Hand-over after the visit to the building-materials group.

They run open yards with racking and want a sit-down 3 t diesel counterbalance forklift with a built-in sensor kit. A driver stays in charge. They will take 150 trucks a year.

**Load and lift**
- 3,000 kg at a 500 mm load centre.
- EUR pallets from the short side: two openings 227.5 mm wide and 100 mm high, 145 mm apart.
- Rack beams at 2,700 mm. The forks should rise at 350 mm/s or more with the full load.

**Travel**
- 15 km/h on the level, and a 15% ramp fully loaded.
- The sheds have doors 2,500 mm high. The truck may be 1,400 mm wide when driving straight, and 4,100 mm long with its forks.
- Turning radius no more than 2,700 mm.
- Empty mass no more than 5,200 kg, for their transport trailer.

**Driver**
- Up to 110 kg. Overhead protection to ISO 6055, with all ten drops.

**Sensor kit**
- Notice people beside and behind the truck.
- Let only signed-in drivers start it, by card, finger or code, and only in neutral.
- Know whether a pallet is on the forks, watch the starter battery and keep an event log.
- A kit fault must never stop an engine that is already running.
- Everything runs on the truck's 12 V.

**Surroundings**
- Rain, dust, rough asphalt, ten hours a day. Their own fitters do the service, so battery, filters and grease points must be easy to reach.

**Price**
- They will pay about 45,000 euros a truck, kit included. That leaves little for special tooling at this volume.

## Design

**1. Balance the load first**

- The fork face stands 503 mm ahead of the drive axle, so the load acts at 1,003: 3,000 × 9.81 × 1.003 = 29.5 kNm.
- About 2,000 kg of ballast, centred near 1.6 m behind the axle, answers with 31 kNm. Engine and frame add to it. I estimate 1.5 times the tipping moment with the mast upright, and 1.10 at full height and 6° forward.
- The wheelbase is 1,690. With 400 more, less ballast would do, but the truck would be 4,104 long and need about 2.9 m to turn. Ballast beside the engine, at 1.2 m, would have to weigh 670 kg more. The truck's parts already add up to some 4,700 kg, so that would break the mass limit.
- A solid casting is the simplest ballast. The foundry I plan for pours walls up to 60, so I take a 55 iron shell over four flame-cut slabs. Plate is cheap weight and needs no pattern.

**2. A mast that fits the door and reaches the beam**

- A single-stage mast loses: its upper carriage rollers run 525 above the forks, so its rails would stand 3,225 high.
- Two stages with 1,500 stroke and 2:1 chains raise the fork tops to 3,046.
- The cylinders lift twice the load and carriage plus the inner mast: 2 × 3,250 × 9.81 N + 2.3 kN = 66 kN. Two of 56 bore give 78.8 kN at 160 bar. One central cylinder would need 79 bore and stand in the driver's view.
- The pump gives 30 cm³ × 2,500 rpm = 75 l/min. I count on 220 mm/s at the cylinders, so 440 at the forks.
- The rails are S355 channels, 150 × 50 × 16. At full height and 6° forward the load bends the outer pair by 29.4 × 0.96 = 28 kNm at the tilt pins. The cylinders push from behind the rails, and their 66 kN × 0.123 m adds 8. With the pins' holes that makes about 170 MPa.
- Tilting back from there takes 39 kNm for the load and about 4 for mast and carriage. Two 80/35 cylinders pull 142 kN at 0.362 m, or 51 kNm, at relief.
- Each chain sheave carries 32 kN, on a bearing of 116 kN static rating.

**3. Pull for the ramp**

- Fully loaded, 15% takes 7,700 × 9.81 × (0.148 + 0.02) = 12.7 kN.
- A 157 Nm diesel through 17.5:1 and a plain clutch gives only 6.4 kN after 12% gear loss. A torque converter of 2.9:1 at stall makes that 18.7 kN.
- Bought engine, transaxle, brakes and wheels keep tooling out of the price.
- A loaded front wheel carries about 33 kN. Its middle lies between the hub's two taper bearings. The same ductile-iron hub serves all four wheels, so 600 a year share one pattern.

**4. Tight steering under the ballast**

- Steering the rear wheels keeps the linkage away from the loaded axle. A double-rod cylinder turns both knuckles by short links, 78° inside and 55° outside.
- At standstill I estimate 1.3 kNm for both tyres together, with 12.5 kN a wheel. At 100 bar the cylinder gives at least 35.3 kN × 0.065 m = 2.3 kNm.
- The links bow by 15 to pass the knuckles. With a wheel jammed just short of lock, each carries 26 kN: 26,200 × (1/360 + 15/1,800) = 290 MPa. Hence 42CrMo4.
- The beam rocks 3° each way, so all four wheels stay on rough asphalt.

**5. A roof for ten drops**

- Nine solid 50 × 20 slats are welded between two solid 70 × 30 bars. I estimate 17 mm of permanent bend after ten drops of 662 J, against 20 allowed.
- The slats lie 1,005 over the cushion. 903 is due over the seat index point. I allow 100 for that point's height above the cushion, so 905 remains. Posts 160 shorter would leave only 845 over the cushion itself.
- The lidar's cable is drawn 33 below the slats, over the driver's head, which leaves only 872. It must be clipped up into the gap between two slats, which is 42 wide and 20 high.

**6. A kit that may refuse a start but must not stop an engine**

- The access unit's relay sits only in the start line, in series with the neutral contact. A relay in the stop circuit would be simpler to explain, but a kit fault would then kill a running engine. For the same reason the control box's lead from the key switch has a 1 A fuse of its own: without it, a short there would blow the 10 A fuse that also feeds the stop solenoid.
- The access unit hangs on the right front post, beside the handwheel, and its keys and readers look inward to the driver. Above the wheel, the spinner knob would pass only some 15 below it, too close for a hand. Here the knob passes about 90 away, however high the wheel sits. The unit hides some of the ground on the right.
- One lidar on the roof was to replace sensors at four corners, each with its own window in the dirt. Close to the truck it cannot. Its data go straight to the computer in the control box. The other units share an RS-485 pair.
- The pallet sensor hangs under the backrest bar. It needs 275 of height, so the fork bars measure 430 overall. At the 508 of class 3, only 217 would remain.
- Its cable runs over the chain sheave in a groove of the chain's own pitch radius, so cable and chain move alike.
- The lift hose arches from a fixed steel pipe to the mast, with slack for the whole tilt.

**7. Making 150 a year**

- Frame, masts, carriage and guard: S355 cut from plate or sawn, welded in jigs. Axle plates and mast feet are machined after welding, then everything is painted.
- Hood, floor, cowl, tank skins and the kit's brackets: S235 sheet, laser cut and bent.
- Axle tubes and hubs: ductile iron. Drums and ballast shell: grey iron.
- Pins: turned 42CrMo4; kingpins in 16MnCr5. Mast, axle and link bushes: bronze.
- Side covers: thermoformed ABS. Control and access cases: moulded ABS with draft.
- Pallet and monitor cases and the kit's lids: printed PA12, with no tool to pay off.

**8. Assembly and service**

1. Weld and paint the frame. Pin in the finished steer axle.
2. Shim in the transaxle; add axle tubes, brakes and hubs.
3. Lower in the engine; add fan shroud, radiator, exhaust, tanks' fittings and battery.
4. Lower the slabs, then the shell, and bolt both from below.
5. Hang the mast on the axle tubes, close its caps and pin the tilt cylinders. Add forks and backrest.
6. Fit floor, valve, hood, cowl and guard, then the kit and the wheels.

For service the seat slides back 100 and the hood opens 49° on a gas spring. The battery slides back 30 to pass the latch's striker, then comes up and forward over the hood's fixed nose. Fuses and isolator face the footwell. Pins that turn under load have grease nipples.

**9. Check against the brief**

- 3,000 kg at 500: met on paper with the mast upright, at 1.5 times the tipping moment. The 1.10 forward margin leaves little for the rails' bend and the tyres' squash; both have to be worked out, and the margin is to be tested on a tilting platform.
- EUR pallets: met. At 364 between centres the forks lie 119 to 245 from the middle, in openings from 72 to 300, and they are 45 thick in 100 of height.
- Beams at 2,700: met, 3,046 upright and 2,867 at the tips when tilted forward. The pallet's underside hangs 100 lower and still clears.
- 350 mm/s: met by calculation, 440.
- 15 km/h: met by calculation, about 18 after converter slip.
- 15% ramp: met, 18.7 kN against 12.7.
- Height: met, 2,418 over the lidar, under doors of 2,500.
- Width: met, 1,250 driving straight, of 1,400 allowed. Steered rear tyres reach about 690 from the middle, so doors are taken straight.
- Length: met, 3,704 over the control box, and some 35 more with the mast tilted back, against 4,100.
- Turning radius: met, 2.43 m at worst against 2.7.
- Mass: met on paper against 5,200 kg. The budget is 4,300 kg; the parts add up to nearer 4,700. That leaves 500 for oil, fuel and the undrawn fittings. Weigh the first truck.
- ISO 6055: drops to be tested. The standard's impact test with a timber load is not covered yet: how far posts and roof rails bend under it must be worked out before release. Headroom: not shown under the slats, as 905 against 903 rests on my 100 for the index point over the cushion; that height is to be measured on the seat, and above 102 the guard's posts must grow. Missed under the lidar's cable, 872, until it is clipped up between the slats.
- 110 kg driver: missed. Seat and hood are laid out for 1,100 N, but the wheel rim is only 93 above the cushion, tight for most adults. The handwheel must sit higher; how much has to be tried with a heavy driver, and it may cost some view of the forks. The same trial must show that the access unit leaves his right arm room.
- People beside and behind: missed close to the truck, to be tested further out. The roof's edge hides what is close and low, and the mast hides up to 74° ahead when tilted back. Short-range sensors low on both sides and the rear must watch the hidden strip; how many has to be worked out, and they add to the price.
- Sign-in and neutral start: met by the wiring, with keys and readers turned to the driver. Running through a kit fault: met by the wiring, as a short in the control box's lead from the key switch blows only that lead's own fuse.
- Pallet, battery and log: provided, to be tested.
- 12 V: met. One 12 V rail feeds everything, and the kit draws about 3 A through its 5 A fuse.
- Rain, dust, rough asphalt and ten hours a day: gaskets, sealed plugs and a rocking axle are fitted; to be tested.
- Service access: to be tested. Grease nipples and an opening hood are there, but the battery's way out is tight: as it clears the nose, at 1,020, its top stands at 1,240, and the opened hood at 1,277 over its rear edge. That leaves 37, where 46° would leave 11. Just past 50° the seat's back would meet the counterweight. Lifting the battery out is to be tried. Easy reach to the filters isn't shown: the fuel filter hangs under the floor plate, some 600 below the hood's top, and room for a hand and each element has to be worked out.
- Price: not costed. Bought driveline, common hubs, plate ballast and printed cases serve it. Parts, labour and tools, with the moulds for the two ABS cases, must be added up against the 45,000 euros before release.
- Standard class 3 attachments do not fit the 430 bars; forks are ordered to suit.

The model that follows does not have the higher handwheel, the sensors for people close by or the clipped-up lidar cable yet. We will not release it until all three are put right.

design.py (build123d, millimetres) builds the pieces and their assembly, and ends with product, the parts list, where each made piece names the folder of its shop programs. Its other words: bodies: what moves as one, the first standing still; joins: how the copies of a body hold; joints: a tree, each at 0 in the pose drawn; stops: copies that meet at the end of a range; loops: pins that close a linkage; couples: gears, screws, belts and cables; rolls: how it runs on the floor; cables: drawn only; order: each copy with the way it comes from, and how far; show: about six seconds of the product at work; along: threaded on before the wire is fixed; carries: the load of its use; yearly: how many are made in a year; spec: the ratings, loads, sizes and flows of such a product; drives: what moves each axis; tools: tool points with their payload; unit: two parts of one bought reducer or screw. Part 1 of 6:

FILE: design.py
"""A 3 t diesel counterbalance forklift with lidar, access unit, pallet sensor, battery monitor and control box.

+x is forward from the drive axle, +y to the left, z up. Copy 1 of a pair is on the right, copy 2 on the left.
"""
import functools
from math import acos, asin, atan2, cos, degrees, hypot, radians, sin, sqrt, tan

from build123d import *


SIDES = (-1, 1)
UP, DOWN, FORE, AFT, LEFT, RIGHT = (0, 0, 1), (0, 0, -1), (1, 0, 0), (-1, 0, 0), (0, 1, 0), (0, -1, 0)
CUT = Mode.SUBTRACT

# Wheels and axles
AXLE_Z, REAR_X, REAR_Z = 375, -1690, 305
TYRE_W, FRONT_TYRE_Y, REAR_TYRE_Y = 250, 475, 450
FRONT_RIM_R, REAR_RIM_R, DISC_T = 190, 150, 8
STUD_CIRCLE, STUDS = 212, 6
STUD_SEAT, STUD_HEAD, STUD_GRIP = 16.5, (24, 7), 18  # knurl, head, and thread in the nut
FRONT_END_Y, REAR_END_Y = 388, 395  # where each spindle starts
HUB_START, HUB_FLANGE, HUB_END, DRIVE_FLANGE_T = 34, 128, 150, 14  # along the spindle
INNER_BEARING, OUTER_BEARING = (70, 110, 45, 70), (60, 95, 105, 128)  # 32014 and 32012: bore, outside, from, to
SEAL_D, NUT_THREAD, SPINDLE_END = 85, 55, 146
PILOT_D, PILOT_L = 110, 7  # the hub's spigot centres a rear wheel or a half shaft
SPINDLE_CIRCLE, AXLE_CIRCLE, JOURNAL_D, BUSH_D = 110, 190, 140, 150
SPINDLE_FLANGE_T, DOWEL = 18, (16, 40)  # two dowels take the brake's torque
DOWEL_SLIP, DOWEL_CLEAR = 16.08, 16.3  # they are tight in the axle tube only, and pass the spindle and the brake's plate with room
AXLE_FLANGE_T, BRAKE_PLATE_T, DRUM_D, DRUM_WEB = 30, 8, 250, 14
CASE_Y, CASE_PILOT = 178, (100, 16)  # the transaxle's faces, and its bores for the axle tubes' spigots
SPLINE = (8, 36, 42, 7)  # ISO 14: teeth, root, tip, width
SHAFT_Y, SHAFT_D, SPLINE_L = 70, 40, 100
PRESS, TYRE_GRIP = 0.06, 4  # interference of bearing rings and bushes on the diameter, and of a tyre on the radius
DIMPLE = 3  # how deep a set screw sinks into the pin that it locks

# Frame
BELLY_Z, STEP_Z, DECK_Z, FLOOR_Z, FLOOR_T = 197, 475, 737, 752, 5
SIDE_Y, SIDE_T, SKIN_Y, SKIN_T = 392, 12, 565, 6
BULGE = (600, 330)
FRONT_WALL_X, FRONT_WALL_T, REAR_WALL_X, REAR_WALL_T = -400, 40, -1285, 12
STEP_X, DECK_X, ARCH_X = -565, -657, -1455
SHOULDER, KNEE, PEAK = (-745, 992), (-1075, 990), (-1228, 1250)  # corners of the side cover
HORN_Y, HORN_T, FACING, FACED_X = 180, 20, 1, -125  # axle plates, faced on both sides after welding
HORN_HOLES = [(x, z) for x in (-360, -170) for z in (250, 710)]  # hold them down on the mill
TAIL_Z, TAIL_T, TAIL_X, TAIL_Y, SIDE_END = 645, 25, -1880, 500, -1810
FENDER_R, FENDER_Z, FENDER_T, FENDER_Y, FENDER_ENDS = 400, 397, 10, (346, 625), (160, 50)
STEP_END = -sqrt(FENDER_R ** 2 - (STEP_Z - SKIN_T - FENDER_Z) ** 2)  # where the step meets the mudguard
COVER_Y, COVER_T, COVER_X = 560, 2.7, -1303
COVER_SCREWS = [(-730, 790), (-1070, 810), (-1225, 1110)]
SUCTION, RETURN, FILLER, PORT_D, UNION, FUEL_HOLE = (-640, 290), (-720, 630), (-1045, 660), 36, 25, 50  # oil on the right, fuel on the left
VENT_X, VENT_D = -1000, 20  # in each tank's top, under the side cover
RETURN_PIPE, RETURN_PATH, RETURN_SLOPE = (42.4, 2), (410, 64, 90, 64), 40  # outside and wall; straight, radius, angle, straight
NECK_ANGLE, NECK_L, NECK_THREAD, DIPSTICK_L, OIL_LEVELS = 50, 130, 27, 240, (640, 600)  # full and low, with the mast down
DRAIN, HAND_HOLE, HAND_HOLE_D, HATCH, HATCH_SEAL_T = (-1180, 212), (-850, 430), 150, (206, 6, 180), 2  # hatch: across, thick, screw circle
FUEL_FILTER, FILTER_SCREWS = (320, 400), 30  # on the front wall's back
FAN_WINDOW, PIPE_WINDOW, HOSE_HOLE = (250, 674, 978), (285, 355), (-128, 590)  # in the rear wall
SIDE_SCREWS = [(-925, 860), (-785, 860)]  # air cleaner and battery tray, above the tanks
MOUNT_X, MOUNT_Y, BEARER_T, MOUNT_H = -1030, 230, 12, 56

# Counterweight
WEIGHT_Z, WEIGHT_DRAFT = 642, 1
WEIGHT_PLAN = [(-1305, 575), (-1850, 575), (-1940, 415), (-1990, 180)]
BAND_PLAN = [(ARCH_X - 3, 586), (-1935, 586), (-2005, 180)]
WEIGHT_TOP = [(-1290, 1311, 1281, 1266), (-1425, 1303, 1272, 1224), (-2020, 1261, 1213, 1177)]  # x, then z at the ridge, crease and side
CREASE_Y = 370
CAVE_Y, CAVE_Z, SHELL_T = 412, 1015, 55
ROOM_PLAN = [(-1345, 520, 12), (-1818, 520, 20), (-1888, 395, 20), (-1935, 174, 20)]
BAND_ROOM = [(ARCH_X, 550), (-1893, 550, 20), (-1958, 174, 20)]
SLAB_X, SLAB_T, SLAB_BOLT, SLAB_CAVE, SLAB_SLOT = (-1510, -1660, -1810), 150, 42, (350, 250), 226  # rear faces; half the arch in front and behind
TAIL_SLAB, TAIL_SLAB_Y, TAIL_SLAB_BOLT = 80, 300, (-1845, 275)
EYE_X, EYE_DEPTH, EYE_SEAT = (-1480, -1860), 42, 30  # M20 for the crane's eye bolts
AIR_WINDOW = (280, 740, 990)  # half width, sill, lintel
WEIGHT_BOLT_Y, REAR_FOOT, BOLT_WELL = 456, (-1845, 385), (46, 13)  # the heads are sunk, clear of the tyres
INTAKE = (-1468, -270, 1277)
INTAKE_PIPE, INTAKE_ENDS, AIR_HOSE_D = (45, 2), (945, 1317), 52  # outside and wall; from under the slab into the cap
SHELL_BOLTS = [(x, s * y) for x, y in ((-1325, WEIGHT_BOLT_Y), REAR_FOOT) for s in SIDES]
WEIGHT_BOLTS = [*SHELL_BOLTS, *((x, s * y) for x, y in (*((x + SLAB_BOLT, WEIGHT_BOLT_Y) for x in SLAB_X), TAIL_SLAB_BOLT) for s in SIDES)]

# Steering
KINGPIN_Y, KINGPIN_D, KNUCKLE_H, KNUCKLE_R, KNUCKLE_FACE = 300, 40, 100, 38, 85
SOCKET_D, SOCKET_L = 60, 52  # the spindle is shrunk into the knuckle, and its collar welded
BEAM_T, WEB_T, THRUST_D, THRUST_T, KINGPIN_SEAL_T = 25, 20, 67, 19, 4
BEAM_HOLES = [(k * 28, s * 235) for k in SIDES for s in SIDES]  # hold the plates down on the mill
BEAM_LOW, BEAM_HIGH = REAR_Z - KNUCKLE_H / 2 - KINGPIN_SEAL_T - 0.2, REAR_Z + KNUCKLE_H / 2 + THRUST_T
PIVOT_BLOCK, PIVOT_SPAN, PIVOT_D, HANGER_T, ROCK, STOP_Y = 90, (-100, 14), 40, 25, 3, 100
PIVOT_Z = BEAM_HIGH + BEAM_T + PIVOT_BLOCK / 2
ARM_R, ARM_ANGLE, LINK_L, RAM_X, STEER, ARM_T = 86, 30, 124, -65, 79, 20
RAM_OD, RAM_BORE, RAM_ROD, RAM_END, RAM_PISTON = 102, 90, 60, 116, 10  # the last two from its middle
RAM_PORT_Y, RAM_UNION_Y, RAM_PIPE_X, RAM_UNION_X, RAM_PASSAGE = 97, 30, -60, -71, 8  # pipes lead from the ports in the glands to the middle, where no tyre comes
LINK_T, LINK_W, LINK_BOW, LINK_PIN, LINK_EYE, SHOULDER_L, LINK_HEAD = 12, 30, 15, 20, 20, 45, 10
LOCK_GAP = 3  # between knuckle and stop when the piston has bottomed
ARM_TIP = (-ARM_R * cos(radians(ARM_ANGLE)), ARM_R * sin(radians(ARM_ANGLE)))
LINK_ANGLE = degrees(asin((RAM_X - ARM_TIP[0]) / LINK_L))
RAM_EYE_Y = KINGPIN_Y + ARM_TIP[1] - LINK_L * cos(radians(LINK_ANGLE))
RAM_SCREWS = [(s * 100, REAR_Z + k * 26) for s in SIDES for k in SIDES]

# Mast
RAIL_X, RAIL_W, RAIL_H, RAIL_T = 301, 150, 50, 16
RAIL_BACK, RAIL_FRONT = RAIL_X - RAIL_W / 2, RAIL_X + RAIL_W / 2
OUTER_Y, INNER_Y, MAST_Z, HEAD_Z, HEAD_T = 272, 220, 125, 2181, 50
HEAD_X, TIE_Y, TIE_T, TOP_TIE_Z, MID_TIE_Z = 122, 298, 50, 1975, 812
TIE_X, TIE_BACK, SHELF_Z, SHELF_T = 200, 130, 490, 20
TOP_TIE_BACK, TIE_GAP_Y, INNER_TIE_Y = 90, 188, 181  # the top tie carries the chains past the lift cylinders
STROKE, DROP, TILT = 1500, 27, (-12, 6)  # the inner mast sinks by DROP to lay the forks on the floor
LIFT = (-DROP, STROKE - DROP)
LIFT_X, LIFT_Y, LIFT_OD, LIFT_BORE, LIFT_ROD, LIFT_L, SPIGOT_D = 178, 222, 66, 56, 45, 1610, 24
POST_X, POST_Y, POST_D = 185, 280, 28
ROLLER_D, ROLLER_W, STUB_D, COLLAR_T, SHIM_T = 117.6, 30, 50, 5, 1  # graded rollers and shims set the play in the rails
MAST_ROLLERS, CARRIAGE_ROLLERS = (200, 715), (210, 625)
CHAIN_Y, CHAIN_D, SHEAVE_X, SHEAVE_Z, SHEAVE_R, SHEAVE_W = 100, 20, 290, 2108, 50, 44
CHAIN_R, CABLE_GROOVE, CABLE_D = SHEAVE_R + CHAIN_D / 2, 30, 6  # the cable's groove lies inboard of the chain's, on the same pitch circle
SHEAVE_BEARING = (40, 68, 38)  # NNF 5008
SHEAVE_LUG_R, SHEAVE_LOCK_L = 50, 30  # the load hangs on the steel beside the pin, where the set screw passes
ANCHOR_BAR, ANCHOR_SCREWS, ANCHOR_L = (60, 270, 40), (-46, -15, 15, 46), 115
TAKE_UP, JAM_NUT_T, TENSIONER_L = 45, 10, 70  # the carriage's anchors can be drawn down by TAKE_UP
CABLE_WAY = (150, 180)
CAP_W, CAP_SCREW_Z, CAP_EAR, CAP_BACK, NIPPLE_Z, CAP_SLEEVE, CAP_SLEEVE_SLIP = 40, 98, 45, 102, 20, (20, 18), 20.1
FOOT_HOLES, CAP_HOLES = [(x, s * 85) for x in (70, 190) for s in SIDES], [(-56, -66), (-88, 0), (-56, 66)]  # hold them down on the mill
TILT_Y, TILT_PIN, TILT_ANCHOR, TILT_EYE, EYE_W, LUG_T = 290, 30, (-235, 655), (265, 1045), 30, 20
TILT_L = hypot(TILT_EYE[0] - TILT_ANCHOR[0], TILT_EYE[1] - TILT_ANCHOR[1])
TILT_ANGLE = degrees(atan2(TILT_EYE[1] - TILT_ANCHOR[1], TILT_EYE[0] - TILT_ANCHOR[0]))
TILT_OD, TILT_BORE, TILT_ROD, TILT_BARREL, EYE_BUSH_D, EYE_R = 90, 80, 35, 300, 34, (30, 28)
TILT_PAD = (-36, 40, 110, 2.5)  # on the rail's outer side, about the rod's pin: from, to, high, thick
HOSE_WAYS = [(-90, 690), (-215, 520)]  # through the axle plates
LIFT_PIPE, LIFT_PORT_Z, LIFT_ARCH = (-498, -226, 484, 66), 545, (45, -35)  # x, y, z and bend radius; the hose's slopes at both ends

# Carriage
BAR_X, BAR_T, BAR_H, BAR_Y, BAR_Z = 418, 40, 70, 451, (85, 445)
BACKREST_W, BACKREST_D, BACKREST_Z, BACKREST_BAR, BACKREST_WALL = 110, 80, 870, 60, 5
SLEEVE_D, SLEEVE_WALL, RIB_T, RIB_H = 22, 4, 25, 50
RIB_Z = (BAR_Z[0] + BAR_H - RIB_H, BAR_Z[1])
LIP, LIP_H, LIP_ANGLE = 21.5, 16, 20  # the bars' lips are those of ISO 2328 class 3; forks are ordered with their hooks set for these bars, 430 high
SIDE_BOLT_X, SIDE_BOLT_PITCH, SIDE_PLATE = 24, 38, (46, 70, 6)
SIDE_BOLT_Z = [z + BAR_H / 2 + s * SIDE_BOLT_PITCH / 2 for z in BAR_Z for s in SIDES]
PLATE_Y, PLATE_T, CHAIN_PLATE_Z, CHAIN_PLATE_T = 143, 25, 300, 25
FORK_Y, FORK_W, FORK_T, FORK_L, FORK_TOP, FORK_TIP, FORK_TAPER, HOOK_T = 232, 125, 45, 1070, 100, (75, 10), 520, 25
FORK_FACE = BAR_X + BAR_T + FORK_T
NOTCH_PITCH, NOTCH, FORK_STOP_Y, LATCH_LIFT = 50, (14, 12), 110, 10
LOWER_HOOK_W, WAY_OUT_W = 80, 86  # a fork swings out through a gap in the lower lip, where it can't latch
WAY_OUT_Y = FORK_Y + 2 * NOTCH_PITCH
NOTCHES = [s * (FORK_Y + k * NOTCH_PITCH) for s in SIDES for k in (-1, 0, 1, 3)]

# Overhead guard
GUARD_Y, GUARD_W, GUARD_WALL = 480, 100, 5
REAR_POST, REAR_POST_D, REAR_LEAN, REAR_POST_L, FOOT_H = (-1273, 1280), 50, 4, 978, 30
FRONT_POST, POST_D2, FRONT_LEAN, FRONT_PATH = (-168, 795), 60, 10, (500, 1200, 4, 705)  # straight, radius, angle, straight
ROOF_PATH, ROOF_AT = (400, 800, 18, 40), 945
SLATS, SLAT_PITCH, SLAT_W, SLAT_H, SLAT_RISE = 9, 92, 50, 20, 18
SLAT_START, SLAT_PATH, ROOF_BAR = 20, (380, ROOF_PATH[1] + SLAT_RISE, 17, 34), (70, 30)  # slats and bars are solid, for the ten drops of ISO 6055
FOOT_L, FOOT_T, FOOT_SCREW_Z, SOLE_SCREW_Y, SHOE_SCREW, SOLE_T = 60, 18, (1170, 1215), 30, 52, 12
LAMP_AT, LAMP_SCREWS, BRACKET_SCREWS = 415, (380, 450), (165, 265)  # along the front post's lower and upper straight
LAMP_SCREW_X, LAMP_BACK, LAMP_FRONT = -14, 56, 76

# Hood, cowl and controls
HOOD_Z, HOOD_Y, HOOD_T, HOOD_R, HOOD_X, HOOD_FRONT = 1020, 386, 3, 12, -1260, (-506, -541)
SEAM_X, SKIRT_Z, SEAM = -668, 930, 3  # the hood lifts from its fixed nose here
HINGE, HINGE_R, HINGE_T, HINGE_PIN, HOOD_OPEN, RIB_Y = (-1255, 1003), 14, 15, 12, 49, 140  # just past 50 degrees the seat's back would meet the counterweight
STAY_FOOT, STAY_HEAD, STAY_Y = (-1255, 790), (-1040, 985), -348  # the gas spring
HOOD_BAR, HOOD_BAR_X, HOOD_BAR_L, HOOD_BEAM = (50, 25, 3), -674, 680, (10, 45, 80)  # beam: thick, deep in the middle and at the flanks
BRACE_X, BRACE_T, HOOD_LATCH = -703, 30, (-715, 956.8)  # the brace's front face
STRIKER_Y, STRIKER_Z, STRIKER_T = (315, 351, 362), (962, 987), 80  # the latch pin rides down the ramp at its left end, and shoots 9 under it
FUSE_AT, FUSE_LID, FUSE_SCREW = (260, 135), (96, 84), 66
ISOLATOR_AT, ISOLATOR_SCREW = (140, 135), 22
HOOD_SCREW_Z, FLOOR_SCREW_X = (560, 690), (-380, -30)
SEAT_SCREWS, SEAT_SHIFT, SEAT_LEAD, SLIDE_H = [(x, s * RIB_Y) for x in (-920, -720) for s in SIDES], 100, (-880, 0), 20
CHEEK_Y, CHEEK_T, COWL_T = 338, 8, 5
CHEEK = [(104, 800), (104, 833), (-164, 1198), (-205, 1193), (-313, 1135), (-215, 850), (-215, FLOOR_Z)]
COWL_FOOT, COWL_BROW, COWL_NOTCH = (20, 850), (-215, 1185), (236, 175)
COLUMN_LEAN, COLUMN_AT, WHEEL_H, WHEEL_R, HUB_H = 20, 175, 258, 185, 195
WHEEL_TURN, SPOKES, SPINNER = 15, (60, 180, 300), (34, 28)  # the spinner knob stands on the last spoke's end
LAMP_SWITCH, HORN_TERMINAL = (125, -55), (20, 50, -30)  # on the shroud, and on the steering unit for its slip ring
SHROUD, SHROUD_T, SHROUD_DRAFT = (-50, 160, 135, 160), 3, 1  # back, front, half width, height
SHROUD_SCREWS = [(a, s * 144) for a in (-10, 125) for s in SIDES]
COLUMN_SCREWS, COWL_SCREWS, TRIM_SCREW = 32, (200, 275, 350), (-120, 880)
GUSSET_Y, GUSSET_T = 100, 8  # two gussets brace the dash shelf and carry the hanging pedals
GRILLE, EARTH_SCREW = (-195, 325), (88, 350)  # across and up the cowl's face
PEDAL_X, PEDAL_Y, PEDAL_ANGLE, PEDAL_SCREWS = -290, -150, 35, (-35, 120)  # the throttle
PENDANT, PENDANT_ARMS, PENDANT_ANGLE, PENDANT_SCREWS = (-195, 1060), (216, 36), 25, [(-100, 0), (-30, 40)]  # brake and inching pedals, 6 to 1
PAD_Y, PAD_SIZE, MASTER_X = 84, (100, 70), -150  # from the gusset's face and the pivot
VALVE, LEVER_Y, LEVER_AT = (-520, -375, -195, 580, 690), (-350, -290), (-480, 708)
LEVER_X, LEVER_TOP, LEVER_SWING, LEVER_SLOT, KNOB_THREAD = -580, 1140, 8, (106, 16), 16  # the levers rise through the hood's nose, beside the seat
COIL_Y, COIL_H = (-252, -214), 45  # the valve's lowering lock and unloader
VALVE_SCREWS = [(-215, 678), (-290, 678)]
GROMMET_D, GROMMET_AT, SMALL_GROMMET = 36, (100, 70), 16
BRAKE_LEVER, BRAKE_LEVER_L, LEVER_SCREW, STOP_BUTTON, RESERVOIR = (115, 285), 260, 27, (40, 200), (70, -215)  # on the dash shelf

# Engine bay
BELL_X, BELL_CIRCLE, BELL_R, RATIO = -600, 356, 195, 17.5
FAN_X, FAN_Z, FAN_D, RADIATOR, SILENCER_X = -1195, 780, 400, (-1380, -1310, 290, 1000), -1640
FAN_RING, FAN_SCREWS = (-1247, -1188, 412), [(s * 267, z) for z in (735, 905) for s in SIDES]  # from, to, bore
PIPE_Y, TOP_HOSE_Z, LOW_HOSE_Z, COOLER_Z = 320, 900, 705, (750, 775)
RADIATOR_CAP, AIR_FRONT = (-1286, 272, 1045), -765  # the cap is the coolant's highest point; the front of air cleaner and intake manifold
MANIFOLD, MANIFOLD_D, JACKET_T, HEAD_Y = (-1080, -720, 125, 800), 56, 12, 105  # the exhaust's: from, to, y, z
EXHAUST, EXHAUST_PATH, LAGGING_T, CLAMP_W = (45, 2), (82, 68, 90, 70), 10, 36  # outside and wall; an elbow's straight, radius, angle, straight
EXHAUST_AT, EXHAUST_SLOPE, BELLOWS_L, CUFF_L = (-1120, 185, MANIFOLD[3]), 12, 70, 30  # two elbows and the bellows between them make a U from manifold to silencer
EXHAUST_Y, ELBOW_L = EXHAUST_AT[1] + sum(EXHAUST_PATH[:2]), EXHAUST_PATH[1] + EXHAUST_PATH[3]
EXHAUST_L, EXHAUST_HOLE, EXHAUST_ROOM = 2 * ELBOW_L + BELLOWS_L, 92, 150  # its way through the rear wall and the front slab
SHIELD_X = -1050
PUMP_X, PUMP_Y, PUMP_Z = -1080, -220, 520
BATTERY, BATTERY_AT, TRAY_T, SHIELD_T, PAD_T = (330, 173, 220), (-870, 289, 690), 6, 1.5, 1.5
STRAP_SCREW, STRAP_Z = BATTERY[0] / 2 + 28, BATTERY[2] + 0.8 * PAD_T  # the strap squeezes its pad by a fifth

# Sensor kit
LIDAR_X, LIDAR_Z, LIDAR_D, LIDAR_BAND, LIDAR_H, LIDAR_PLATE = -696, 2280, 165, (48, 100), 138, 200
LIDAR_SCREWS = [(k * 42, s * 46) for k in SIDES for s in SIDES]
CONTROL, CONTROL_AT = (330, 235, 135), (-2125, 0, 1313)
ACCESS, ACCESS_AT = (336, 200, 125), (-563, -424, 1580)  # beside the handwheel; its bracket lies on the right post's inner face
CASE_WALL, CASE_R, LID_H, FACE_T, FACE_EDGE, LID_SCREW = 3, 20, 14, 3, 9, 17
GASKET_T, GASKET_GAP = 3, 2  # the lid's collars stop the foam's squeeze at a third
COMPUTER, COMPUTER_X = (72, 100), 120
LUG, LUG_INSET = (20, 32, 4), 4
CASE_DRAFT, CASE_POST, WELL = 0.5, 28, (3, 26)
BOARD, BOARD_Z, BOARD_T, BOARD_HOLE = (150, 100), 12, 1.6, 5
CONTROL_SOCKETS, ACCESS_GLANDS, GLAND_Z = (-100, -60, -20, 20, 60, 100), (-120, -85), 45
PLUG_GROMMET, SOCKET_H, PLUG_END = 25, 14, 48  # the M12 plugs pass through the bracket's grommets
ANTENNA_X, ANTENNA_Z, SOUNDER, LAMPS = 47, 62, (20, -8), [(-22, 68), (18, 68)]
PATCH, PATCH_X, PATCH_Z = (44, 12, 0.8), 26, 70  # the access unit's antenna, inside its top wall and away from the steel bracket
KEYPAD, KEYPAD_AT, FINGER_AT, CARD_AT = (112, 132), (84, -14), (-42, -48), (-108, -40)
BEACON_AT, SHELF_TOP, KIT_T = (-2060, 273), 1114, 6
KIT_BOLTS = [(s * 110, 1055) for s in SIDES]
PALLET, PALLET_X, POD = (244, 195, 85), 385, (-116, -36)
PALLET_BOARD, POD_WALL, MONITOR_SCREW = (70, 50), 5, 45


# ---------------------------------------------------------------- modelling helpers

def step(point, angle, length):
    """The point (x, z) that lies length further, at angle over the horizontal."""
    return point[0] + length * cos(radians(angle)), point[1] + length * sin(radians(angle))


def at(point, y=0):
    return point[0], y, point[1]


def aim(origin, z, x=None):
    return Location(Plane(origin, x_dir=x, z_dir=z))


def both_halves(half):
    """Corners on the +v side of a shape, followed by their mirror images."""
    return [*half, *((u, -v, *r) for u, v, *r in half[::-1] if v)]


def left_and_right(half):
    """Corners on the +u side of a shape, followed by their mirror images."""
    return [*half, *((-u, v, *r) for u, v, *r in half[::-1] if u)]


def outline(corners, plane=Plane.XY):
    """A sketch through corners (u, v), or (u, v, radius) where they are rounded."""
    with BuildSketch(plane) as sketch:
        with BuildLine():
            Polyline(*[c[:2] for c in corners], close=True)
        make_face()
        for u, v, radius in (c for c in corners if len(c) > 2):
            fillet(sketch.vertices().sort_by_distance((u, v, 0))[0], radius)
    return sketch.sketch


def rounded(width, height, radius, plane=Plane.XY, centre=(0, 0)):
    with BuildSketch(plane) as sketch:
        with Locations(centre):
            RectangleRounded(width, height, radius)
    return sketch.sketch


def plate(corners, thickness, plane=Plane.XZ, mode=Mode.ADD):
    """Extrudes an outline evenly to both sides of its plane."""
    extrude(outline(corners, plane), thickness / 2, both=True, mode=mode)


def block(x, y, z, mode=Mode.ADD):
    """A box between two values along each axis."""
    with Locations(tuple(sum(span) / 2 for span in (x, y, z))):
        Box(*(abs(span[1] - span[0]) for span in (x, y, z)), mode=mode)


def rod(diameter, start, end, mode=Mode.ADD):
    way = Vector(end) - Vector(start)
    with Locations(aim(start, way)):
        Cylinder(diameter / 2, way.length, align=(Align.CENTER, Align.CENTER, Align.MIN), mode=mode)


def holes(diameter, mouths, way, depth):
    """Holes from each mouth along way."""
    with Locations(*[aim(mouth, way) for mouth in mouths]):
        Cylinder(diameter / 2, depth, align=(Align.CENTER, Align.CENTER, Align.MIN), mode=CUT)


def circle(diameter, count=6, start=0):
    return [step((0, 0), start + 360 * k / count, diameter / 2) for k in range(count)]


def hole_circle(diameter, pitch_circle, z, depth, count=6, start=0):
    holes(diameter, [(x, y, z) for x, y in circle(pitch_circle, count, start)], (0, 0, -1), depth)


def spun(corners, mode=Mode.ADD):
    """Revolves corners (r, z) about z."""
    revolve(outline(corners, Plane.XZ), Axis.Z, mode=mode)


def stepped(start, outside, inside=(), edge=1.0):
    """A turned profile from steps (diameter, up to z): the outside and the bore as corners (r, z), with lead-in chamfers."""
    def side(steps, way):
        corners, z = [], start
        for k, (d, end) in enumerate(steps):
            r = d / 2
            first, last = (not 0 <= j < len(steps) or way * (d - steps[j][0]) > 3 * edge for j in (k - 1, k + 1))
            corners += [(r - way * edge, z), (r, z + edge)] if first else [(r, z)]
            corners += [(r, end - edge), (r - way * edge, end)] if last else [(r, end)]
            z = end
        return corners
    return side(outside, 1), side(inside, -1)


def turned(profile):
    outside, inside = profile
    spun([*outside, *(inside[::-1] or [(0, outside[-1][1]), (0, outside[0][1])])])


def ring(bore, outside, low, high):
    with BuildPart() as part:
        spun([(bore / 2, low), (outside / 2, low), (outside / 2, high), (bore / 2, high)])
    return part.part


def tube_section(width, height, wall, plane=Plane.XY):
    with BuildSketch(plane) as sketch:
        RectangleRounded(width, height, 2 * wall)
        RectangleRounded(width - 2 * wall, height - 2 * wall, wall, mode=CUT)
    return sketch.sketch


def path_ends(start, heading, path, turn):
    """Where the arc of a straight, arc, straight path starts and ends, and where the path ends."""
    first, radius, angle, last = path
    a = step(start, heading, first)
    b = step(a, heading + turn * angle / 2, 2 * radius * sin(radians(angle / 2)))
    return a, b, step(b, heading + turn * angle, last)


def bent_tube(depth, width, wall, path):
    """A box tube that starts along z and bends toward -x."""
    a, b, c = path_ends((0, 0), 90, path, 1)
    with BuildPart() as part:
        with BuildLine(Plane.XZ) as line:
            Line((0, 0), a)
            RadiusArc(a, b, -path[1])
            Line(b, c)
        sweep(tube_section(depth, width, wall), line.wire())
    return part.part


def pipe(corners, radius, outside, bore=0, mode=Mode.ADD):
    """Sweeps a round section along straight runs with bends of this radius."""
    with BuildLine(mode=Mode.PRIVATE) as line:
        FilletPolyline(*corners, radius=radius)
    with BuildSketch(Plane(corners[0], z_dir=Vector(corners[1]) - Vector(corners[0])), mode=Mode.PRIVATE) as section:
        Circle(outside / 2)
        if bore:
            Circle(bore / 2, mode=CUT)
    sweep(section.sketch, line.wire(), mode=mode)


def elbow(path, outside, bore, short=(0, 0)):
    """A pipe that starts along z and bends through a right angle toward -x; short: what it lacks at each end."""
    first, radius, _, last = path
    with BuildPart() as part:
        pipe([(0, 0, short[0]), (0, 0, first + radius), (short[1] - radius - last, 0, first + radius)], radius, outside, bore)
    return part.part


def folded(facets, inward, thickness, radius):
    """Bent sheet. facets: the flat faces of one side, each sharing an edge with an earlier one; inward: where the metal lies on the first."""
    facets = [[Vector(p) for p in facet] for facet in facets]
    normals = [sum((a.cross(b) for a, b in zip(f, f[1:] + f[:1])), Vector()).normalized() for f in facets]
    metal, bends, setbacks = [normals[0] * (1 if normals[0].dot(Vector(inward)) > 0 else -1)], [], {}
    along = lambda f, i: (facets[f][(i + 1) % len(facets[f])] - facets[f][i]).normalized()
    middle = lambda f, i: (facets[f][(i + 1) % len(facets[f])] + facets[f][i]) / 2
    for child in range(1, len(facets)):
        parent, i, j = next((p, i, j) for p in range(child) for i in range(len(facets[p])) for j in range(len(facets[child])) if (middle(p, i) - middle(child, j)).length < 1e-6)
        back, onward = normals[parent].cross(along(parent, i)), normals[child].cross(along(child, j))
        angle, axis, outer = (-back).get_angle(onward), onward.cross(back).normalized(), onward.dot(metal[parent]) > 0
        reach = radius + thickness * outer
        setbacks[parent, i] = setbacks[child, j] = reach * tan(radians(angle / 2))
        metal.append(metal[parent].rotate(Axis((0, 0, 0), axis), angle))
        bends.append((parent, i, child, j, axis, angle, metal[parent] * (reach if outer else -reach)))
    trimmed = [list(f) for f in facets]
    for (f, i), setback in setbacks.items():
        size, into = len(facets[f]), normals[f].cross(along(f, i))
        for corner, slide in ((i, along(f, (i - 1) % size)), ((i + 1) % size, along(f, (i + 1) % size))):
            trimmed[f][corner] += slide * (setback / slide.dot(into))
    solids = []
    for parent, i, child, j, axis, angle, to_centre in bends:
        ends = [sorted((k, (k + 1) % len(facets[f])), key=lambda c: trimmed[f][c].dot(axis)) for f, k in ((parent, i), (child, j))]
        spans = [[trimmed[f][c].dot(axis) for c in pair] for f, pair in zip((parent, child), ends)]
        low, high = max(s[0] for s in spans), min(s[1] for s in spans)
        for f, pair in zip((parent, child), ends):
            for corner, limit in zip(pair, (low, high)):
                trimmed[f][corner] += axis * (limit - trimmed[f][corner].dot(axis))
        a, b = (trimmed[parent][c] for c in ends[0])
        end = Face(Wire.make_polygon([a, b, b + metal[parent] * thickness, a + metal[parent] * thickness]))
        solids.append(Solid.revolve(end, angle, Axis(a + to_centre, axis)))
    solids += [Solid.extrude(Face(Wire.make_polygon(f)), m * thickness) for f, m in zip(trimmed, metal)]
    return solids[0].fuse(*solids[1:], tol=1e-5)


def band(points, y):
    """The facets of a strip that follows points (x, z) between two values of y."""
    return [[at(a, y[0]), at(b, y[0]), at(b, y[1]), at(a, y[1])] for a, b in zip(points, points[1:])]


def mirrored(piece):
    with BuildPart() as part:
        add(mirror(piece, Plane.XZ, mode=Mode.PRIVATE))
    return part.part


# Local frames
FRONT_ENDS = [aim((0, s * FRONT_END_Y, AXLE_Z), (0, s, 0), (1, 0, 0)) for s in SIDES]
REAR_ENDS = [aim((REAR_X, s * REAR_END_Y, REAR_Z), (0, s, 0), (1, 0, 0)) for s in SIDES]
ENDS = FRONT_ENDS + REAR_ENDS
REAR_POST_AT = Pos(*at(REAR_POST)) * Rot(0, REAR_LEAN, 0)
FRONT_POST_AT = Pos(*at(FRONT_POST)) * Rot(0, -FRONT_LEAN, 0)
UPPER_POST = Pos(*at(path_ends((0, 0), 90, FRONT_PATH, 1)[1])) * Rot(0, -FRONT_PATH[2], 0)
ROOF_START = step(step(REAR_POST, 90 - REAR_LEAN, ROOF_AT), -REAR_LEAN, REAR_POST_D / 2)
ROOF_END, ROOF_SLOPE = path_ends(ROOF_START, -REAR_LEAN, ROOF_PATH, -1)[2], -REAR_LEAN - ROOF_PATH[2]
ROOF = aim(at(ROOF_START), at(step((0, 0), -REAR_LEAN, 1)), at(step((0, 0), 90 - REAR_LEAN, 1)))
COWL_ANGLE = degrees(atan2(COWL_BROW[1] - COWL_FOOT[1], COWL_BROW[0] - COWL_FOOT[0]))
COWL = aim(at(COWL_FOOT), at(step((0, 0), COWL_ANGLE - 90, 1)), (0, 1, 0))  # x to the left, y up the cowl's face, z out of it
COLUMN = Pos(*at(step(COWL_BROW, COLUMN_LEAN, -COLUMN_AT))) * Rot(0, -COLUMN_LEAN, 0)  # on the dash shelf, z up the column
TILTS = [Pos(*at(TILT_ANCHOR, s * TILT_Y)) * Rot(0, -TILT_ANGLE, 0) for s in SIDES]
WHEEL = COLUMN * Rot(0, 0, WHEEL_TURN)
EXHAUST_END = at(step(EXHAUST_AT[::2], EXHAUST_SLOPE, -EXHAUST_L), EXHAUST_AT[1])
ELBOWS = [aim(start, LEFT, at(step((0, 0), EXHAUST_SLOPE, k))) for start, k in ((EXHAUST_AT, 1), (EXHAUST_END, -1))]
BELLOWS = aim(at(step(EXHAUST_AT[::2], EXHAUST_SLOPE, -EXHAUST_L / 2), EXHAUST_Y), at(step((0, 0), EXHAUST_SLOPE, 1)), LEFT)
CONTROL_BOX = aim(CONTROL_AT, (1, 0, 0), (0, 1, 0))  # cases: x to the right and y up as seen from the face, z out of it
ACCESS_BOX = aim(ACCESS_AT, LEFT, AFT)
PALLET_BOX = aim((PALLET_X, 0, BACKREST_Z - BACKREST_BAR - PALLET[1] / 2), (1, 0, 0), (0, 1, 0))
MONITOR_BOX = Pos(*BATTERY_AT) * Pos(0, 0, STRAP_Z + 3)


def spot(frame, *point):
    """A point of a local frame, in the truck's."""
    return tuple((frame * Pos(*point)).position)


def way(frame, *direction):
    """A direction of a local frame, in the truck's."""
    return tuple((frame * Pos(*direction)).position - frame.position)


# ---------------------------------------------------------------- frame

def make_frame_side():
    with BuildPart() as part:
        plate([(FRONT_WALL_X, BELLY_Z), (FRONT_WALL_X, FENDER_Z + 30), (STEP_END, STEP_Z), (STEP_X, STEP_Z), (DECK_X, DECK_Z), (*SHOULDER, 20), (*KNEE, 20), PEAK, (COVER_X, PEAK[1]),
               (COVER_X, 900, 15), (SIDE_END, 760, 20), (SIDE_END, TAIL_Z + TAIL_T), (REAR_WALL_X, TAIL_Z + TAIL_T), (REAR_WALL_X, BELLY_Z)], SIDE_T)
        for diameter, places in ((9, COVER_SCREWS), (8, SIDE_SCREWS), (12, [(REAR_POST[0], z) for z in FOOT_SCREW_Z]), (PORT_D, [SUCTION, RETURN, FILLER]),
                                 (16, [DRAIN]), (HAND_HOLE_D, [HAND_HOLE]), (8, [step(HAND_HOLE, 60 * k, HATCH[2] / 2) for k in range(6)])):
            holes(diameter, [at(p, -SIDE_T / 2) for p in places], (0, 1, 0), SIDE_T)
    return part.part


def hatch(thickness):
    with BuildPart() as part:
        rod(HATCH[0], (0, 0, 0), (0, 0, thickness))
        hole_circle(9, HATCH[2], thickness, thickness)
    return part.part


def make_tank_hatch():
    """Closes the hand hole through which a tank is cleaned.."""
    return hatch(HATCH[1])


def make_hatch_gasket():
    with BuildPart() as part:
        add(hatch(HATCH_SEAL_T))
        Hole(HAND_HOLE_D / 2)
    return part.part


def make_front_wall():
    with BuildPart() as part:
        plate(left_and_right([(150, 570, 40), (150, BELLY_Z), (SIDE_Y, BELLY_Z), (SIDE_Y, STEP_Z), (HOOD_Y - HOOD_T, STEP_Z), (HOOD_Y - HOOD_T, FLOOR_Z)]), FRONT_WALL_T, Plane.YZ)
        for centre, width in (((0, 668), 250), ((-268, 480), 116), ((268, 480), 116)):  # hose and cable ways
            extrude(rounded(width, 64, 25, Plane.YZ, centre), FRONT_WALL_T, both=True, mode=CUT)
        holes(10, [(-FRONT_WALL_T / 2, y, z) for y, z in VALVE_SCREWS], FORE, 28)
        holes(8, [(-FRONT_WALL_T / 2, FUEL_FILTER[0] + s * FILTER_SCREWS, FUEL_FILTER[1] + 25) for s in SIDES], FORE, 20)
        for s in SIDES:
            holes(8, [(0, s * (HOOD_Y - HOOD_T), z) for z in HOOD_SCREW_Z], (0, -s, 0), 22)
    return part.part


def make_rear_wall():
    top, inside, (half, sill, lintel) = HOOD_Z - HOOD_T, HOOD_Y - HOOD_T - 1, FAN_WINDOW
    with BuildPart() as part:
        plate(left_and_right([(SIDE_Y, BELLY_Z), (SIDE_Y, 920), (inside, 920), (inside, top, HOOD_R + 2)]), REAR_WALL_T, Plane.YZ)
        for width, y in ((2 * half, 0), *((PIPE_WINDOW[1] - PIPE_WINDOW[0], s * PIPE_Y) for s in SIDES)):  # the fan's air, and pipes and cables beside it
            extrude(rounded(width, lintel - sill, 20, Plane.YZ, (y, (sill + lintel) / 2)), REAR_WALL_T, both=True, mode=CUT)
        extrude(rounded(60, 40, 15, Plane.YZ, HOSE_HOLE), REAR_WALL_T, both=True, mode=CUT)  # the steering hoses
        holes(EXHAUST_HOLE, [(REAR_WALL_T / 2, EXHAUST_Y, BELLOWS.position.Z)], AFT, REAR_WALL_T)
        holes(6, [(REAR_WALL_T / 2, y, z) for y, z in FAN_SCREWS], AFT, REAR_WALL_T)
    return part.part


def make_tank_end():
    """Closes a tank and carries the rear post.."""
    inner, skin = SIDE_Y + SIDE_T, SKIN_Y - SKIN_T - 0.3
    with BuildPart() as part:
        plate([(inner, BELLY_Z + SKIN_T), (skin - 0.5, BELLY_Z + SKIN_T, 12), (BULGE[0] - SKIN_T - 0.6, BULGE[1], 12), (skin, STEP_Z - 24), (skin, DECK_Z),
               (COVER_Y - 8, DECK_Z), (COVER_Y - 8, PEAK[1] - SIDE_T), (inner + 30, PEAK[1] - SIDE_T), (inner + 30, FOOT_SCREW_Z[0] - 20, 10), (inner, FOOT_SCREW_Z[0] - 20)], REAR_WALL_T, Plane.YZ)
    return part.part


def make_post_cap():
    half = GUARD_Y - SIDE_Y - SIDE_T
    with BuildPart() as part:
        extrude(outline(both_halves([(COVER_X, half), (-1262, half), (PEAK[0] - 11, half - 30)])), SIDE_T)
    return part.part


def tank_skin():
    """The left one. Its front edge follows the mudguard, which closes the tank."""
    crease, inner = STEP_Z - 23, SIDE_Y + SIDE_T
    arch = lambda z: -sqrt((FENDER_R + 0.5) ** 2 - (z - FENDER_Z) ** 2)
    on_flank = lambda x, z: (x, SKIN_Y + (BULGE[0] - SKIN_Y) * (crease - z) / (crease - BULGE[1]), z)
    rows = [(-1368, *BULGE), (-1335, SKIN_Y, BELLY_Z), (REAR_WALL_X, inner, BELLY_Z)]
    wall = [at(p, SKIN_Y) for p in ((ARCH_X, DECK_Z), (DECK_X, DECK_Z), (STEP_X, STEP_Z), (STEP_END, STEP_Z), (arch(crease), crease), (-1390, crease), (ARCH_X, WEIGHT_Z - 10))]
    flank = [wall[5], wall[4], on_flank(arch(FENDER_Z + 28), FENDER_Z + 28), on_flank(FRONT_WALL_X - 0.3, FENDER_Z + 8), (FRONT_WALL_X, *BULGE), rows[0]]
    strips = [[a, (FRONT_WALL_X, *a[1:]), (FRONT_WALL_X, *b[1:]), b] for a, b in zip(rows, rows[1:])]
    with BuildPart() as part:
        add(folded([wall, flank, *strips], (0, -1, 0), SKIN_T, 9))
    return part.part


def make_left_tank_skin():
    with BuildPart() as part:
        add(tank_skin())
        holes(FUEL_HOLE, [at(FILLER, SKIN_Y)], RIGHT, SKIN_T)  # fuel is filled from outside, away from the exhaust
    return part.part


def make_right_tank_skin():
    return mirrored(tank_skin())


def make_tank_top():
    half = (SKIN_Y - SKIN_T - SIDE_Y - SIDE_T) / 2
    with BuildPart() as part:
        add(folded(band([(REAR_WALL_X + REAR_WALL_T, DECK_Z), (DECK_X, DECK_Z), (STEP_X, STEP_Z), (STEP_END, STEP_Z)], (-half, half)), (0, 0, -1), SKIN_T, 9))
        holes(VENT_D, [(VENT_X, 0, DECK_Z)], DOWN, SKIN_T)
    return part.part


def make_return_pipe():
    """In the oil tank: it lets the oil out low down, far from the suction port.."""
    outside, wall = RETURN_PIPE
    return elbow(RETURN_PATH, outside, outside - 2 * wall)


def make_mudguard():
    (tail, nose), top = FENDER_ENDS, FENDER_Z + FENDER_R
    with BuildPart() as part:
        with BuildSketch(Plane.XZ):
            with BuildLine():
                for inset in (0, FENDER_T):
                    Line((inset - FENDER_R, tail), (inset - FENDER_R, FENDER_Z))
                    CenterArc((0, FENDER_Z), FENDER_R - inset, 90, 90)
                    Line((0, top - inset), (nose, top - inset))
                Line((-FENDER_R, tail), (FENDER_T - FENDER_R, tail))
                Line((nose, top), (nose, top - FENDER_T))
            make_face()
        extrude(amount=(FENDER_Y[1] - FENDER_Y[0]) / 2, both=True)
    return part.part


def cowl_screws(y):
    return [spot(COWL, y, up, -24) for up in COWL_SCREWS]


def cowl_wall(thickness, arch):
    """The outline that cheek and cover share, over a wheel arch of this radius."""
    with BuildPart() as part:
        plate([*CHEEK, (FRONT_WALL_X, FLOOR_Z), (FRONT_WALL_X, FENDER_Z + 110), (0, FENDER_Z + 110), (0, FENDER_Z + arch), (CHEEK[0][0] - 20, FENDER_Z + arch)], thickness)
        holes(2 * arch, [(0, -thickness, FENDER_Z)], (0, 1, 0), 2 * thickness)
        holes(9, cowl_screws(-thickness), (0, 1, 0), 2 * thickness)
    return part.part


def make_cowl_cheek():
    with BuildPart() as part:
        add(cowl_wall(CHEEK_T, FENDER_R - FENDER_T))
        holes(8, [at(TRIM_SCREW, -CHEEK_T / 2)], (0, 1, 0), CHEEK_T)
    return part.part


def make_cowl_cover():
    with BuildPart() as part:
        add(cowl_wall(2, FENDER_R + 2))
        holes(9, [at(TRIM_SCREW, -1)], (0, 1, 0), 2)
    return part.part


def axle_blank(pilot):
    with BuildPart() as part:
        plate([(FRONT_WALL_X, BELLY_Z), (60, 235, 60), (125, 310, 60), (125, 440, 60), (10, FLOOR_Z), (FRONT_WALL_X, FLOOR_Z)], HORN_T)
        holes(pilot, [(0, -HORN_T, AXLE_Z)], LEFT, 2 * HORN_T)
        holes(60, [at(point, -HORN_T) for point in HOSE_WAYS], LEFT, 2 * HORN_T)  # hose ways
    return part.part


def make_axle_plate():
    """Both plates are faced, bored and drilled in line after welding.."""
    with BuildPart() as part:
        add(axle_blank(CASE_PILOT[0]))
        for s in SIDES:
            block((FACED_X, 200), (s * (HORN_T / 2 - FACING), s * HORN_T), (0, 800), CUT)
        holes(17.5, [(x, -HORN_T, AXLE_Z + z) for x, z in circle(AXLE_CIRCLE)], LEFT, 2 * HORN_T)
        holes(8, [(x, 0, FLOOR_Z) for x in FLOOR_SCREW_X], (0, 0, -1), 22)
        holes(6.6, [at(point, -HORN_T) for point in HORN_HOLES], LEFT, 2 * HORN_T)
    return part.part


AXLE_SHIM_T = HORN_Y + FACING - CASE_Y


def make_axle_shim():
    """Fills the gap between the transaxle and an axle plate."""
    with BuildPart() as part:
        add(ring(CASE_PILOT[0] + 2, 230, 0, AXLE_SHIM_T))
        hole_circle(17.5, AXLE_CIRCLE, AXLE_SHIM_T, AXLE_SHIM_T)
    return part.part

def make_tilt_lug():
    reach = FRONT_WALL_X - TILT_ANCHOR[0]
    with BuildPart() as part:
        plate([(reach, -85), (45, -45, 40), (45, 45, 40), (-45, 45), (reach, 70)], LUG_T)
        holes(TILT_PIN + 0.5, [(0, -LUG_T / 2, 0)], (0, 1, 0), LUG_T)
        holes(8, [(0, 0, 45)], (0, 0, -1), 45)
    return part.part


def make_tail_plate():
    with BuildPart() as part:
        extrude(outline(both_halves([(REAR_WALL_X, TAIL_Y), (TAIL_X, TAIL_Y, 25)])), TAIL_T)
        holes(22, [(x, y, 0) for x, y in WEIGHT_BOLTS], (0, 0, 1), TAIL_T)
        holes(BOLT_WELL[0], [(x, y, 0) for x, y in WEIGHT_BOLTS], UP, BOLT_WELL[1])
        holes(11, [(x, s * 170, 0) for x in (sum(RADIATOR[:2]) / 2, SILENCER_X) for s in SIDES], (0, 0, 1), TAIL_T)
    return part.part


def make_axle_hanger():
    """Its lower corners stop the steer axle's rocking.."""
    low, high = -(PIVOT_BLOCK / 2 - STOP_Y * sin(radians(ROCK))) / cos(radians(ROCK)), TAIL_Z - PIVOT_Z
    with BuildPart() as part:
        plate(left_and_right([(STOP_Y, low), (STOP_Y, high)]), HANGER_T, Plane.YZ)
        holes(PIVOT_D + 0.5, [(-HANGER_T / 2, 0, 0)], (1, 0, 0), HANGER_T)
        holes(12, [(0, -STOP_Y, 0)], (0, 1, 0), STOP_Y)
    return part.part


def make_engine_bearer():
    with BuildPart() as part:
        block((-60, 60), (-SIDE_Y, SIDE_Y), (0, BEARER_T))
        holes(13.5, [(0, s * MOUNT_Y, 0) for s in SIDES], (0, 0, 1), BEARER_T)
    return part.part


def make_battery_tray():
    with BuildPart() as part:
        end, wall = BATTERY[0] / 2 + 50, SIDE_Y - TRAY_T - BATTERY_AT[1]
        screws = [(x - BATTERY_AT[0], wall, z - BATTERY_AT[2]) for x, z in SIDE_SCREWS]
        left, right, top = screws[0][0] - 70, screws[1][0] + 25, screws[0][2] + 20
        shelf = [(x, y, -SHIELD_T) for x, y in ((-end, -92), (end, -92), (end, wall - 20), (right, wall - 20), (right, wall), (left, wall), (left, wall - 20), (-end, wall - 20))]
        add(folded([shelf, [(x, wall, z) for x, z in ((left, -SHIELD_T), (right, -SHIELD_T), (right, top), (left, top))]], DOWN, TRAY_T, 10))
        holes(9, screws, LEFT, TRAY_T)
        holes(6, [(s * STRAP_SCREW, 0, -SHIELD_T) for s in SIDES], DOWN, TRAY_T)
    return part.part


def make_heat_shield():
    """Lies under the battery and stands between it and the exhaust manifold.."""
    end, side, top = BATTERY[0] / 2 + 50, -BATTERY[1] / 2 - 7, BATTERY[2] + 15
    back, section = SHIELD_X - BATTERY_AT[0], [(side, 0), (side, top), (side - 18, top)]
    floor = [(x, y, 0) for x, y in ((-end, 75), (end, 75), (end, side), (back, side), (back, side + 8), (-end, side + 8))]
    with BuildPart() as part:
        add(folded([floor, *([(back, *a), (end, *a), (end, *b), (back, *b)] for a, b in zip(section, section[1:]))], DOWN, SHIELD_T, 2))
        holes(6.6, [(s * STRAP_SCREW, 0, 0) for s in SIDES], DOWN, SHIELD_T)
    return part.part


def make_post_shoe():
    """The wedge between a mudguard and a front post, in the post's frame."""
    centre = spot(FRONT_POST_AT.inverse(), 0, 0, FENDER_Z)
    with BuildPart() as part:
        block((-SHOE_SCREW - 18, 22), (-GUARD_W / 2, GUARD_W / 2), (-90, -SOLE_T))
        holes(2 * FENDER_R, [(centre[0], -GUARD_W, centre[2])], (0, 1, 0), 2 * GUARD_W)
        holes(12, [(-SHOE_SCREW, s * SOLE_SCREW_Y, -SOLE_T) for s in SIDES], (0, 0, -1), 24)
    return part.part


# ---------------------------------------------------------------- counterweight and covers

def under_gables(drop):
    """Keeps what lies this far under the counterweight's gabled top."""
    gables = [outline(left_and_right([(620, 500), (620, side - (crease - side) / 4 - drop), (CREASE_Y, crease - drop), (0, ridge - drop)]), Plane.YZ.offset(x)) for x, ridge, crease, side in WEIGHT_TOP]
    loft(gables, ruled=True, mode=Mode.INTERSECT)


@functools.cache
def weight_skin():
    """The counterweight's outside: drafted walls, a band at the foot and a gabled top."""
    plan = [(*WEIGHT_PLAN[0], 20), *((*p, 50) for p in WEIGHT_PLAN[1:])]
    with BuildPart() as part:
        extrude(outline(both_halves(plan), Plane.XY.offset(WEIGHT_Z)), 700, dir=(0, 0, 1), taper=WEIGHT_DRAFT)
        under_gables(0)
        extrude(outline(both_halves([(*p, 8) for p in BAND_PLAN]), Plane.XY.offset(WEIGHT_Z)), DECK_Z - WEIGHT_Z, dir=(0, 0, 1), taper=WEIGHT_DRAFT)
    return part.part


def cave(x, length, half, mode):
    """The arch in which radiator and silencer stand."""
    extrude(outline(left_and_right([(half, WEIGHT_Z - 60), (half, CAVE_Z, 30)]), Plane.YZ.offset(x)), length, dir=FORE, mode=mode)


@functools.cache
def weight_room():
    """What the core keeps free: room for the slabs, the cave's mouth, the air window, the seat on the tail plate and room for the tank skins.."""
    front, (half, sill, lintel), seat = WEIGHT_PLAN[0][0] + 100, AIR_WINDOW, TAIL_Z + TAIL_T
    with BuildPart() as part:
        extrude(outline(both_halves(ROOM_PLAN), Plane.XY.offset(WEIGHT_Z)), 680, dir=UP, taper=WEIGHT_DRAFT)
        under_gables(SHELL_T)
        extrude(outline(both_halves(BAND_ROOM), Plane.XY.offset(DECK_Z - 42)), DECK_Z - 42 - WEIGHT_Z + 60, dir=DOWN)
        for s in SIDES:  # leaves the rear feet
            extrude(rounded(110, 56, 20, Plane.XY.offset(seat), (REAR_FOOT[0] - 27, s * REAR_FOOT[1])), 45, mode=CUT)
        cave(ROOM_PLAN[0][0] - 30, front - ROOM_PLAN[0][0] + 30, CAVE_Y, Mode.ADD)
        extrude(rounded(2 * half, lintel - sill, 40, Plane.YZ.offset(SIDE_END), (0, (sill + lintel) / 2)), -300)
        block((TAIL_X - 10, front), (-TAIL_Y - 6, TAIL_Y + 6), (WEIGHT_Z - 60, seat))
        block((ARCH_X - 3, front), (-620, 620), (WEIGHT_Z - 60, seat))
        for s in SIDES:
            block((ARCH_X - 3, front), (s * (SKIN_Y - SKIN_T - 5), s * 620), (WEIGHT_Z - 60, DECK_Z + 3))
    return part.part


def weight_top(x):
    """The height of the ridge, crease and side at x."""
    (x0, *high), (x1, *low) = WEIGHT_TOP[1:]
    return [a + (b - a) * (x - x0) / (x1 - x0) for a, b in zip(high, low)]


def make_counterweight():
    with BuildPart() as part:
        add(weight_skin())
        add(weight_room(), mode=CUT)
        holes(20, [(x, y, TAIL_Z + TAIL_T) for x, y in SHELL_BOLTS], UP, 50)
        holes(20, [(x, 0, weight_top(x)[0] + 1) for x in EYE_X], DOWN, EYE_DEPTH + 1)
        holes(50, [(*INTAKE[:2], INTAKE[2] + 10)], DOWN, 80)
        holes(10, [(weight_back(z), y, z) for y, z in KIT_BOLTS], at(step((0, 0), -WEIGHT_DRAFT, 1)), 30)
    return part.part


def slab_body(x, half, thickness):
    """A slab under the counterweight's roof, drawn from its rear face, which stands at x. The flat on its ridge seats an eye bolt."""
    ridge, crease, side = (z - SHELL_T - 6 for z in weight_top(x))
    roof = lambda y: ridge + (crease - ridge) * y / CREASE_Y if y <= CREASE_Y else crease + (side - crease) * (y - CREASE_Y) / 200
    top = [(y, roof(y)) for y in (CREASE_Y, EYE_SEAT) if y < half]
    with BuildPart() as part:
        extrude(outline(left_and_right([(half, TAIL_Z + TAIL_T), (half, roof(half), 15), *top]), Plane.YZ), thickness, dir=FORE)
        holes(20, [(thickness / 2, 0, roof(EYE_SEAT))], DOWN, EYE_DEPTH)
    return part.part


def slab(x, arch):
    """An arch that fills the counterweight."""
    with BuildPart() as part:
        add(slab_body(x, TAIL_Y, SLAB_T))
        cave(0, SLAB_T, arch, CUT)
        for s in SIDES:  # the frame sides pass through these slots
            extrude(rounded(SIDE_T + 12, 2 * SLAB_SLOT, 10, Plane.YZ, (s * (SIDE_Y + SIDE_T / 2), TAIL_Z + TAIL_T)), SLAB_T, mode=CUT)
        holes(20, [(SLAB_BOLT, s * WEIGHT_BOLT_Y, TAIL_Z + TAIL_T) for s in SIDES], UP, 50)
    return part.part


def make_front_slab():
    with BuildPart() as part:
        add(slab(SLAB_X[0], SLAB_CAVE[0]))
        extrude(rounded(2 * (SIDE_Y - SLAB_CAVE[0]), 2 * EXHAUST_ROOM, 10, Plane.YZ, (SLAB_CAVE[0] + SIDE_T, TAIL_Z + TAIL_T)), SLAB_T, mode=CUT)  # the exhaust passes here
        holes(50, [(INTAKE[0] - SLAB_X[0], INTAKE[1], CAVE_Z)], UP, 300)
    return part.part


def make_rear_slab():
    return slab(SLAB_X[-1], SLAB_CAVE[1])


TAIL_SLAB_X = SLAB_X[-1] - TAIL_SLAB


def make_tail_slab():
    (_, sill, lintel), (x, y) = AIR_WINDOW, TAIL_SLAB_BOLT
    with BuildPart() as part:
        add(slab_body(TAIL_SLAB_X, TAIL_SLAB_Y, TAIL_SLAB))
        extrude(rounded(2 * SLAB_CAVE[1], lintel - sill, 30, Plane.YZ, (0, (sill + lintel) / 2)), TAIL_SLAB, mode=CUT)
        holes(20, [(x - TAIL_SLAB_X, s * y, TAIL_Z + TAIL_T) for s in SIDES], UP, 50)
    return part.part


def weight_back(z):
    return WEIGHT_PLAN[-1][0] + (z - WEIGHT_Z) * tan(radians(WEIGHT_DRAFT))


def cover_body(inset, past=0.0):
    """The left side cover as a solid, inset from its outside. It runs on beyond its trimmed rear, top and bottom edges."""
    beyond = lambda a, b, length: step(b, degrees(atan2(b[1] - a[1], b[0] - a[0])), length)
    foot, crest = beyond(SHOULDER, (DECK_X, DECK_Z), 120), beyond(KNEE, PEAK, 120)
    edge = outline([foot, (*SHOULDER, 32), (*KNEE, 30), crest, (COVER_X - 100, crest[1]), (COVER_X - 100, foot[1])], Plane.XZ.offset(-SIDE_Y - SIDE_T + past))
    with BuildPart() as part:
        face = edge.face()
        if inset:
            face = Face(face.outer_wire().offset_2d(past * tan(radians(3)) - inset))
        extrude(face, COVER_Y - SIDE_Y - SIDE_T - inset + past, dir=(0, 1, 0), taper=3)
        fillet(part.edges().group_by(Axis.Y)[-1], 20 - inset)
    return part.part


def make_left_side_cover():
    with BuildPart() as part:
        add(cover_body(0))
        add(cover_body(COVER_T, 0.5), mode=CUT)
        block((COVER_X, 0), (SIDE_Y + SIDE_T + 0.5, 700), (DECK_Z + 2, PEAK[1] - 0.5), Mode.INTERSECT)
    return part.part


def make_right_side_cover():
    return mirrored(make_left_side_cover())


BOSS_L = COVER_Y - COVER_T - SIDE_Y - SIDE_T


def make_cover_boss():
    with BuildPart() as part:
        rod(30, (0, 0, 0), (0, 0, BOSS_L))
        holes(8, [(0, 0, 0)], (0, 0, 1), 26)
    return part.part


# ---------------------------------------------------------------- hood, floor and cowl

FLOOR_TOP = FLOOR_Z + FLOOR_T
HOOD_LEAN = degrees(atan2(HOOD_FRONT[0] - HOOD_FRONT[1], HOOD_Z - FLOOR_TOP))
HOOD_PANEL = Pos(HOOD_FRONT[1], 0, FLOOR_TOP) * Rot(0, HOOD_LEAN, 0)


FUSE_BOX = HOOD_PANEL * Pos(-3.2 - HOOD_T, *FUSE_AT)
ISOLATOR = HOOD_PANEL * aim((-3.2 - HOOD_T, *ISOLATOR_AT), FORE, LEFT)


def hood_shell(flank):
    """A top between two flanks; the first two corners of the flank are its upper edge."""
    return folded([*band(flank[:2], (-HOOD_Y, HOOD_Y)), *([at(p, s * HOOD_Y) for p in flank] for s in SIDES)], DOWN, HOOD_T, HOOD_R)


def make_hood():
    with BuildPart() as part:
        add(hood_shell([(HOOD_X, HOOD_Z), (SEAM_X, HOOD_Z), (SEAM_X - 10, SKIRT_Z), (HOOD_X, SKIRT_Z)]))
        for diameter, places in ((9, SEAT_SCREWS), (SMALL_GROMMET, [SEAT_LEAD])):
            holes(diameter, [(x, y, HOOD_Z) for x, y in places], DOWN, HOOD_T)
        holes(16.5, [at(HOOD_LATCH, HOOD_Y)], RIGHT, HOOD_T)
    return part.part
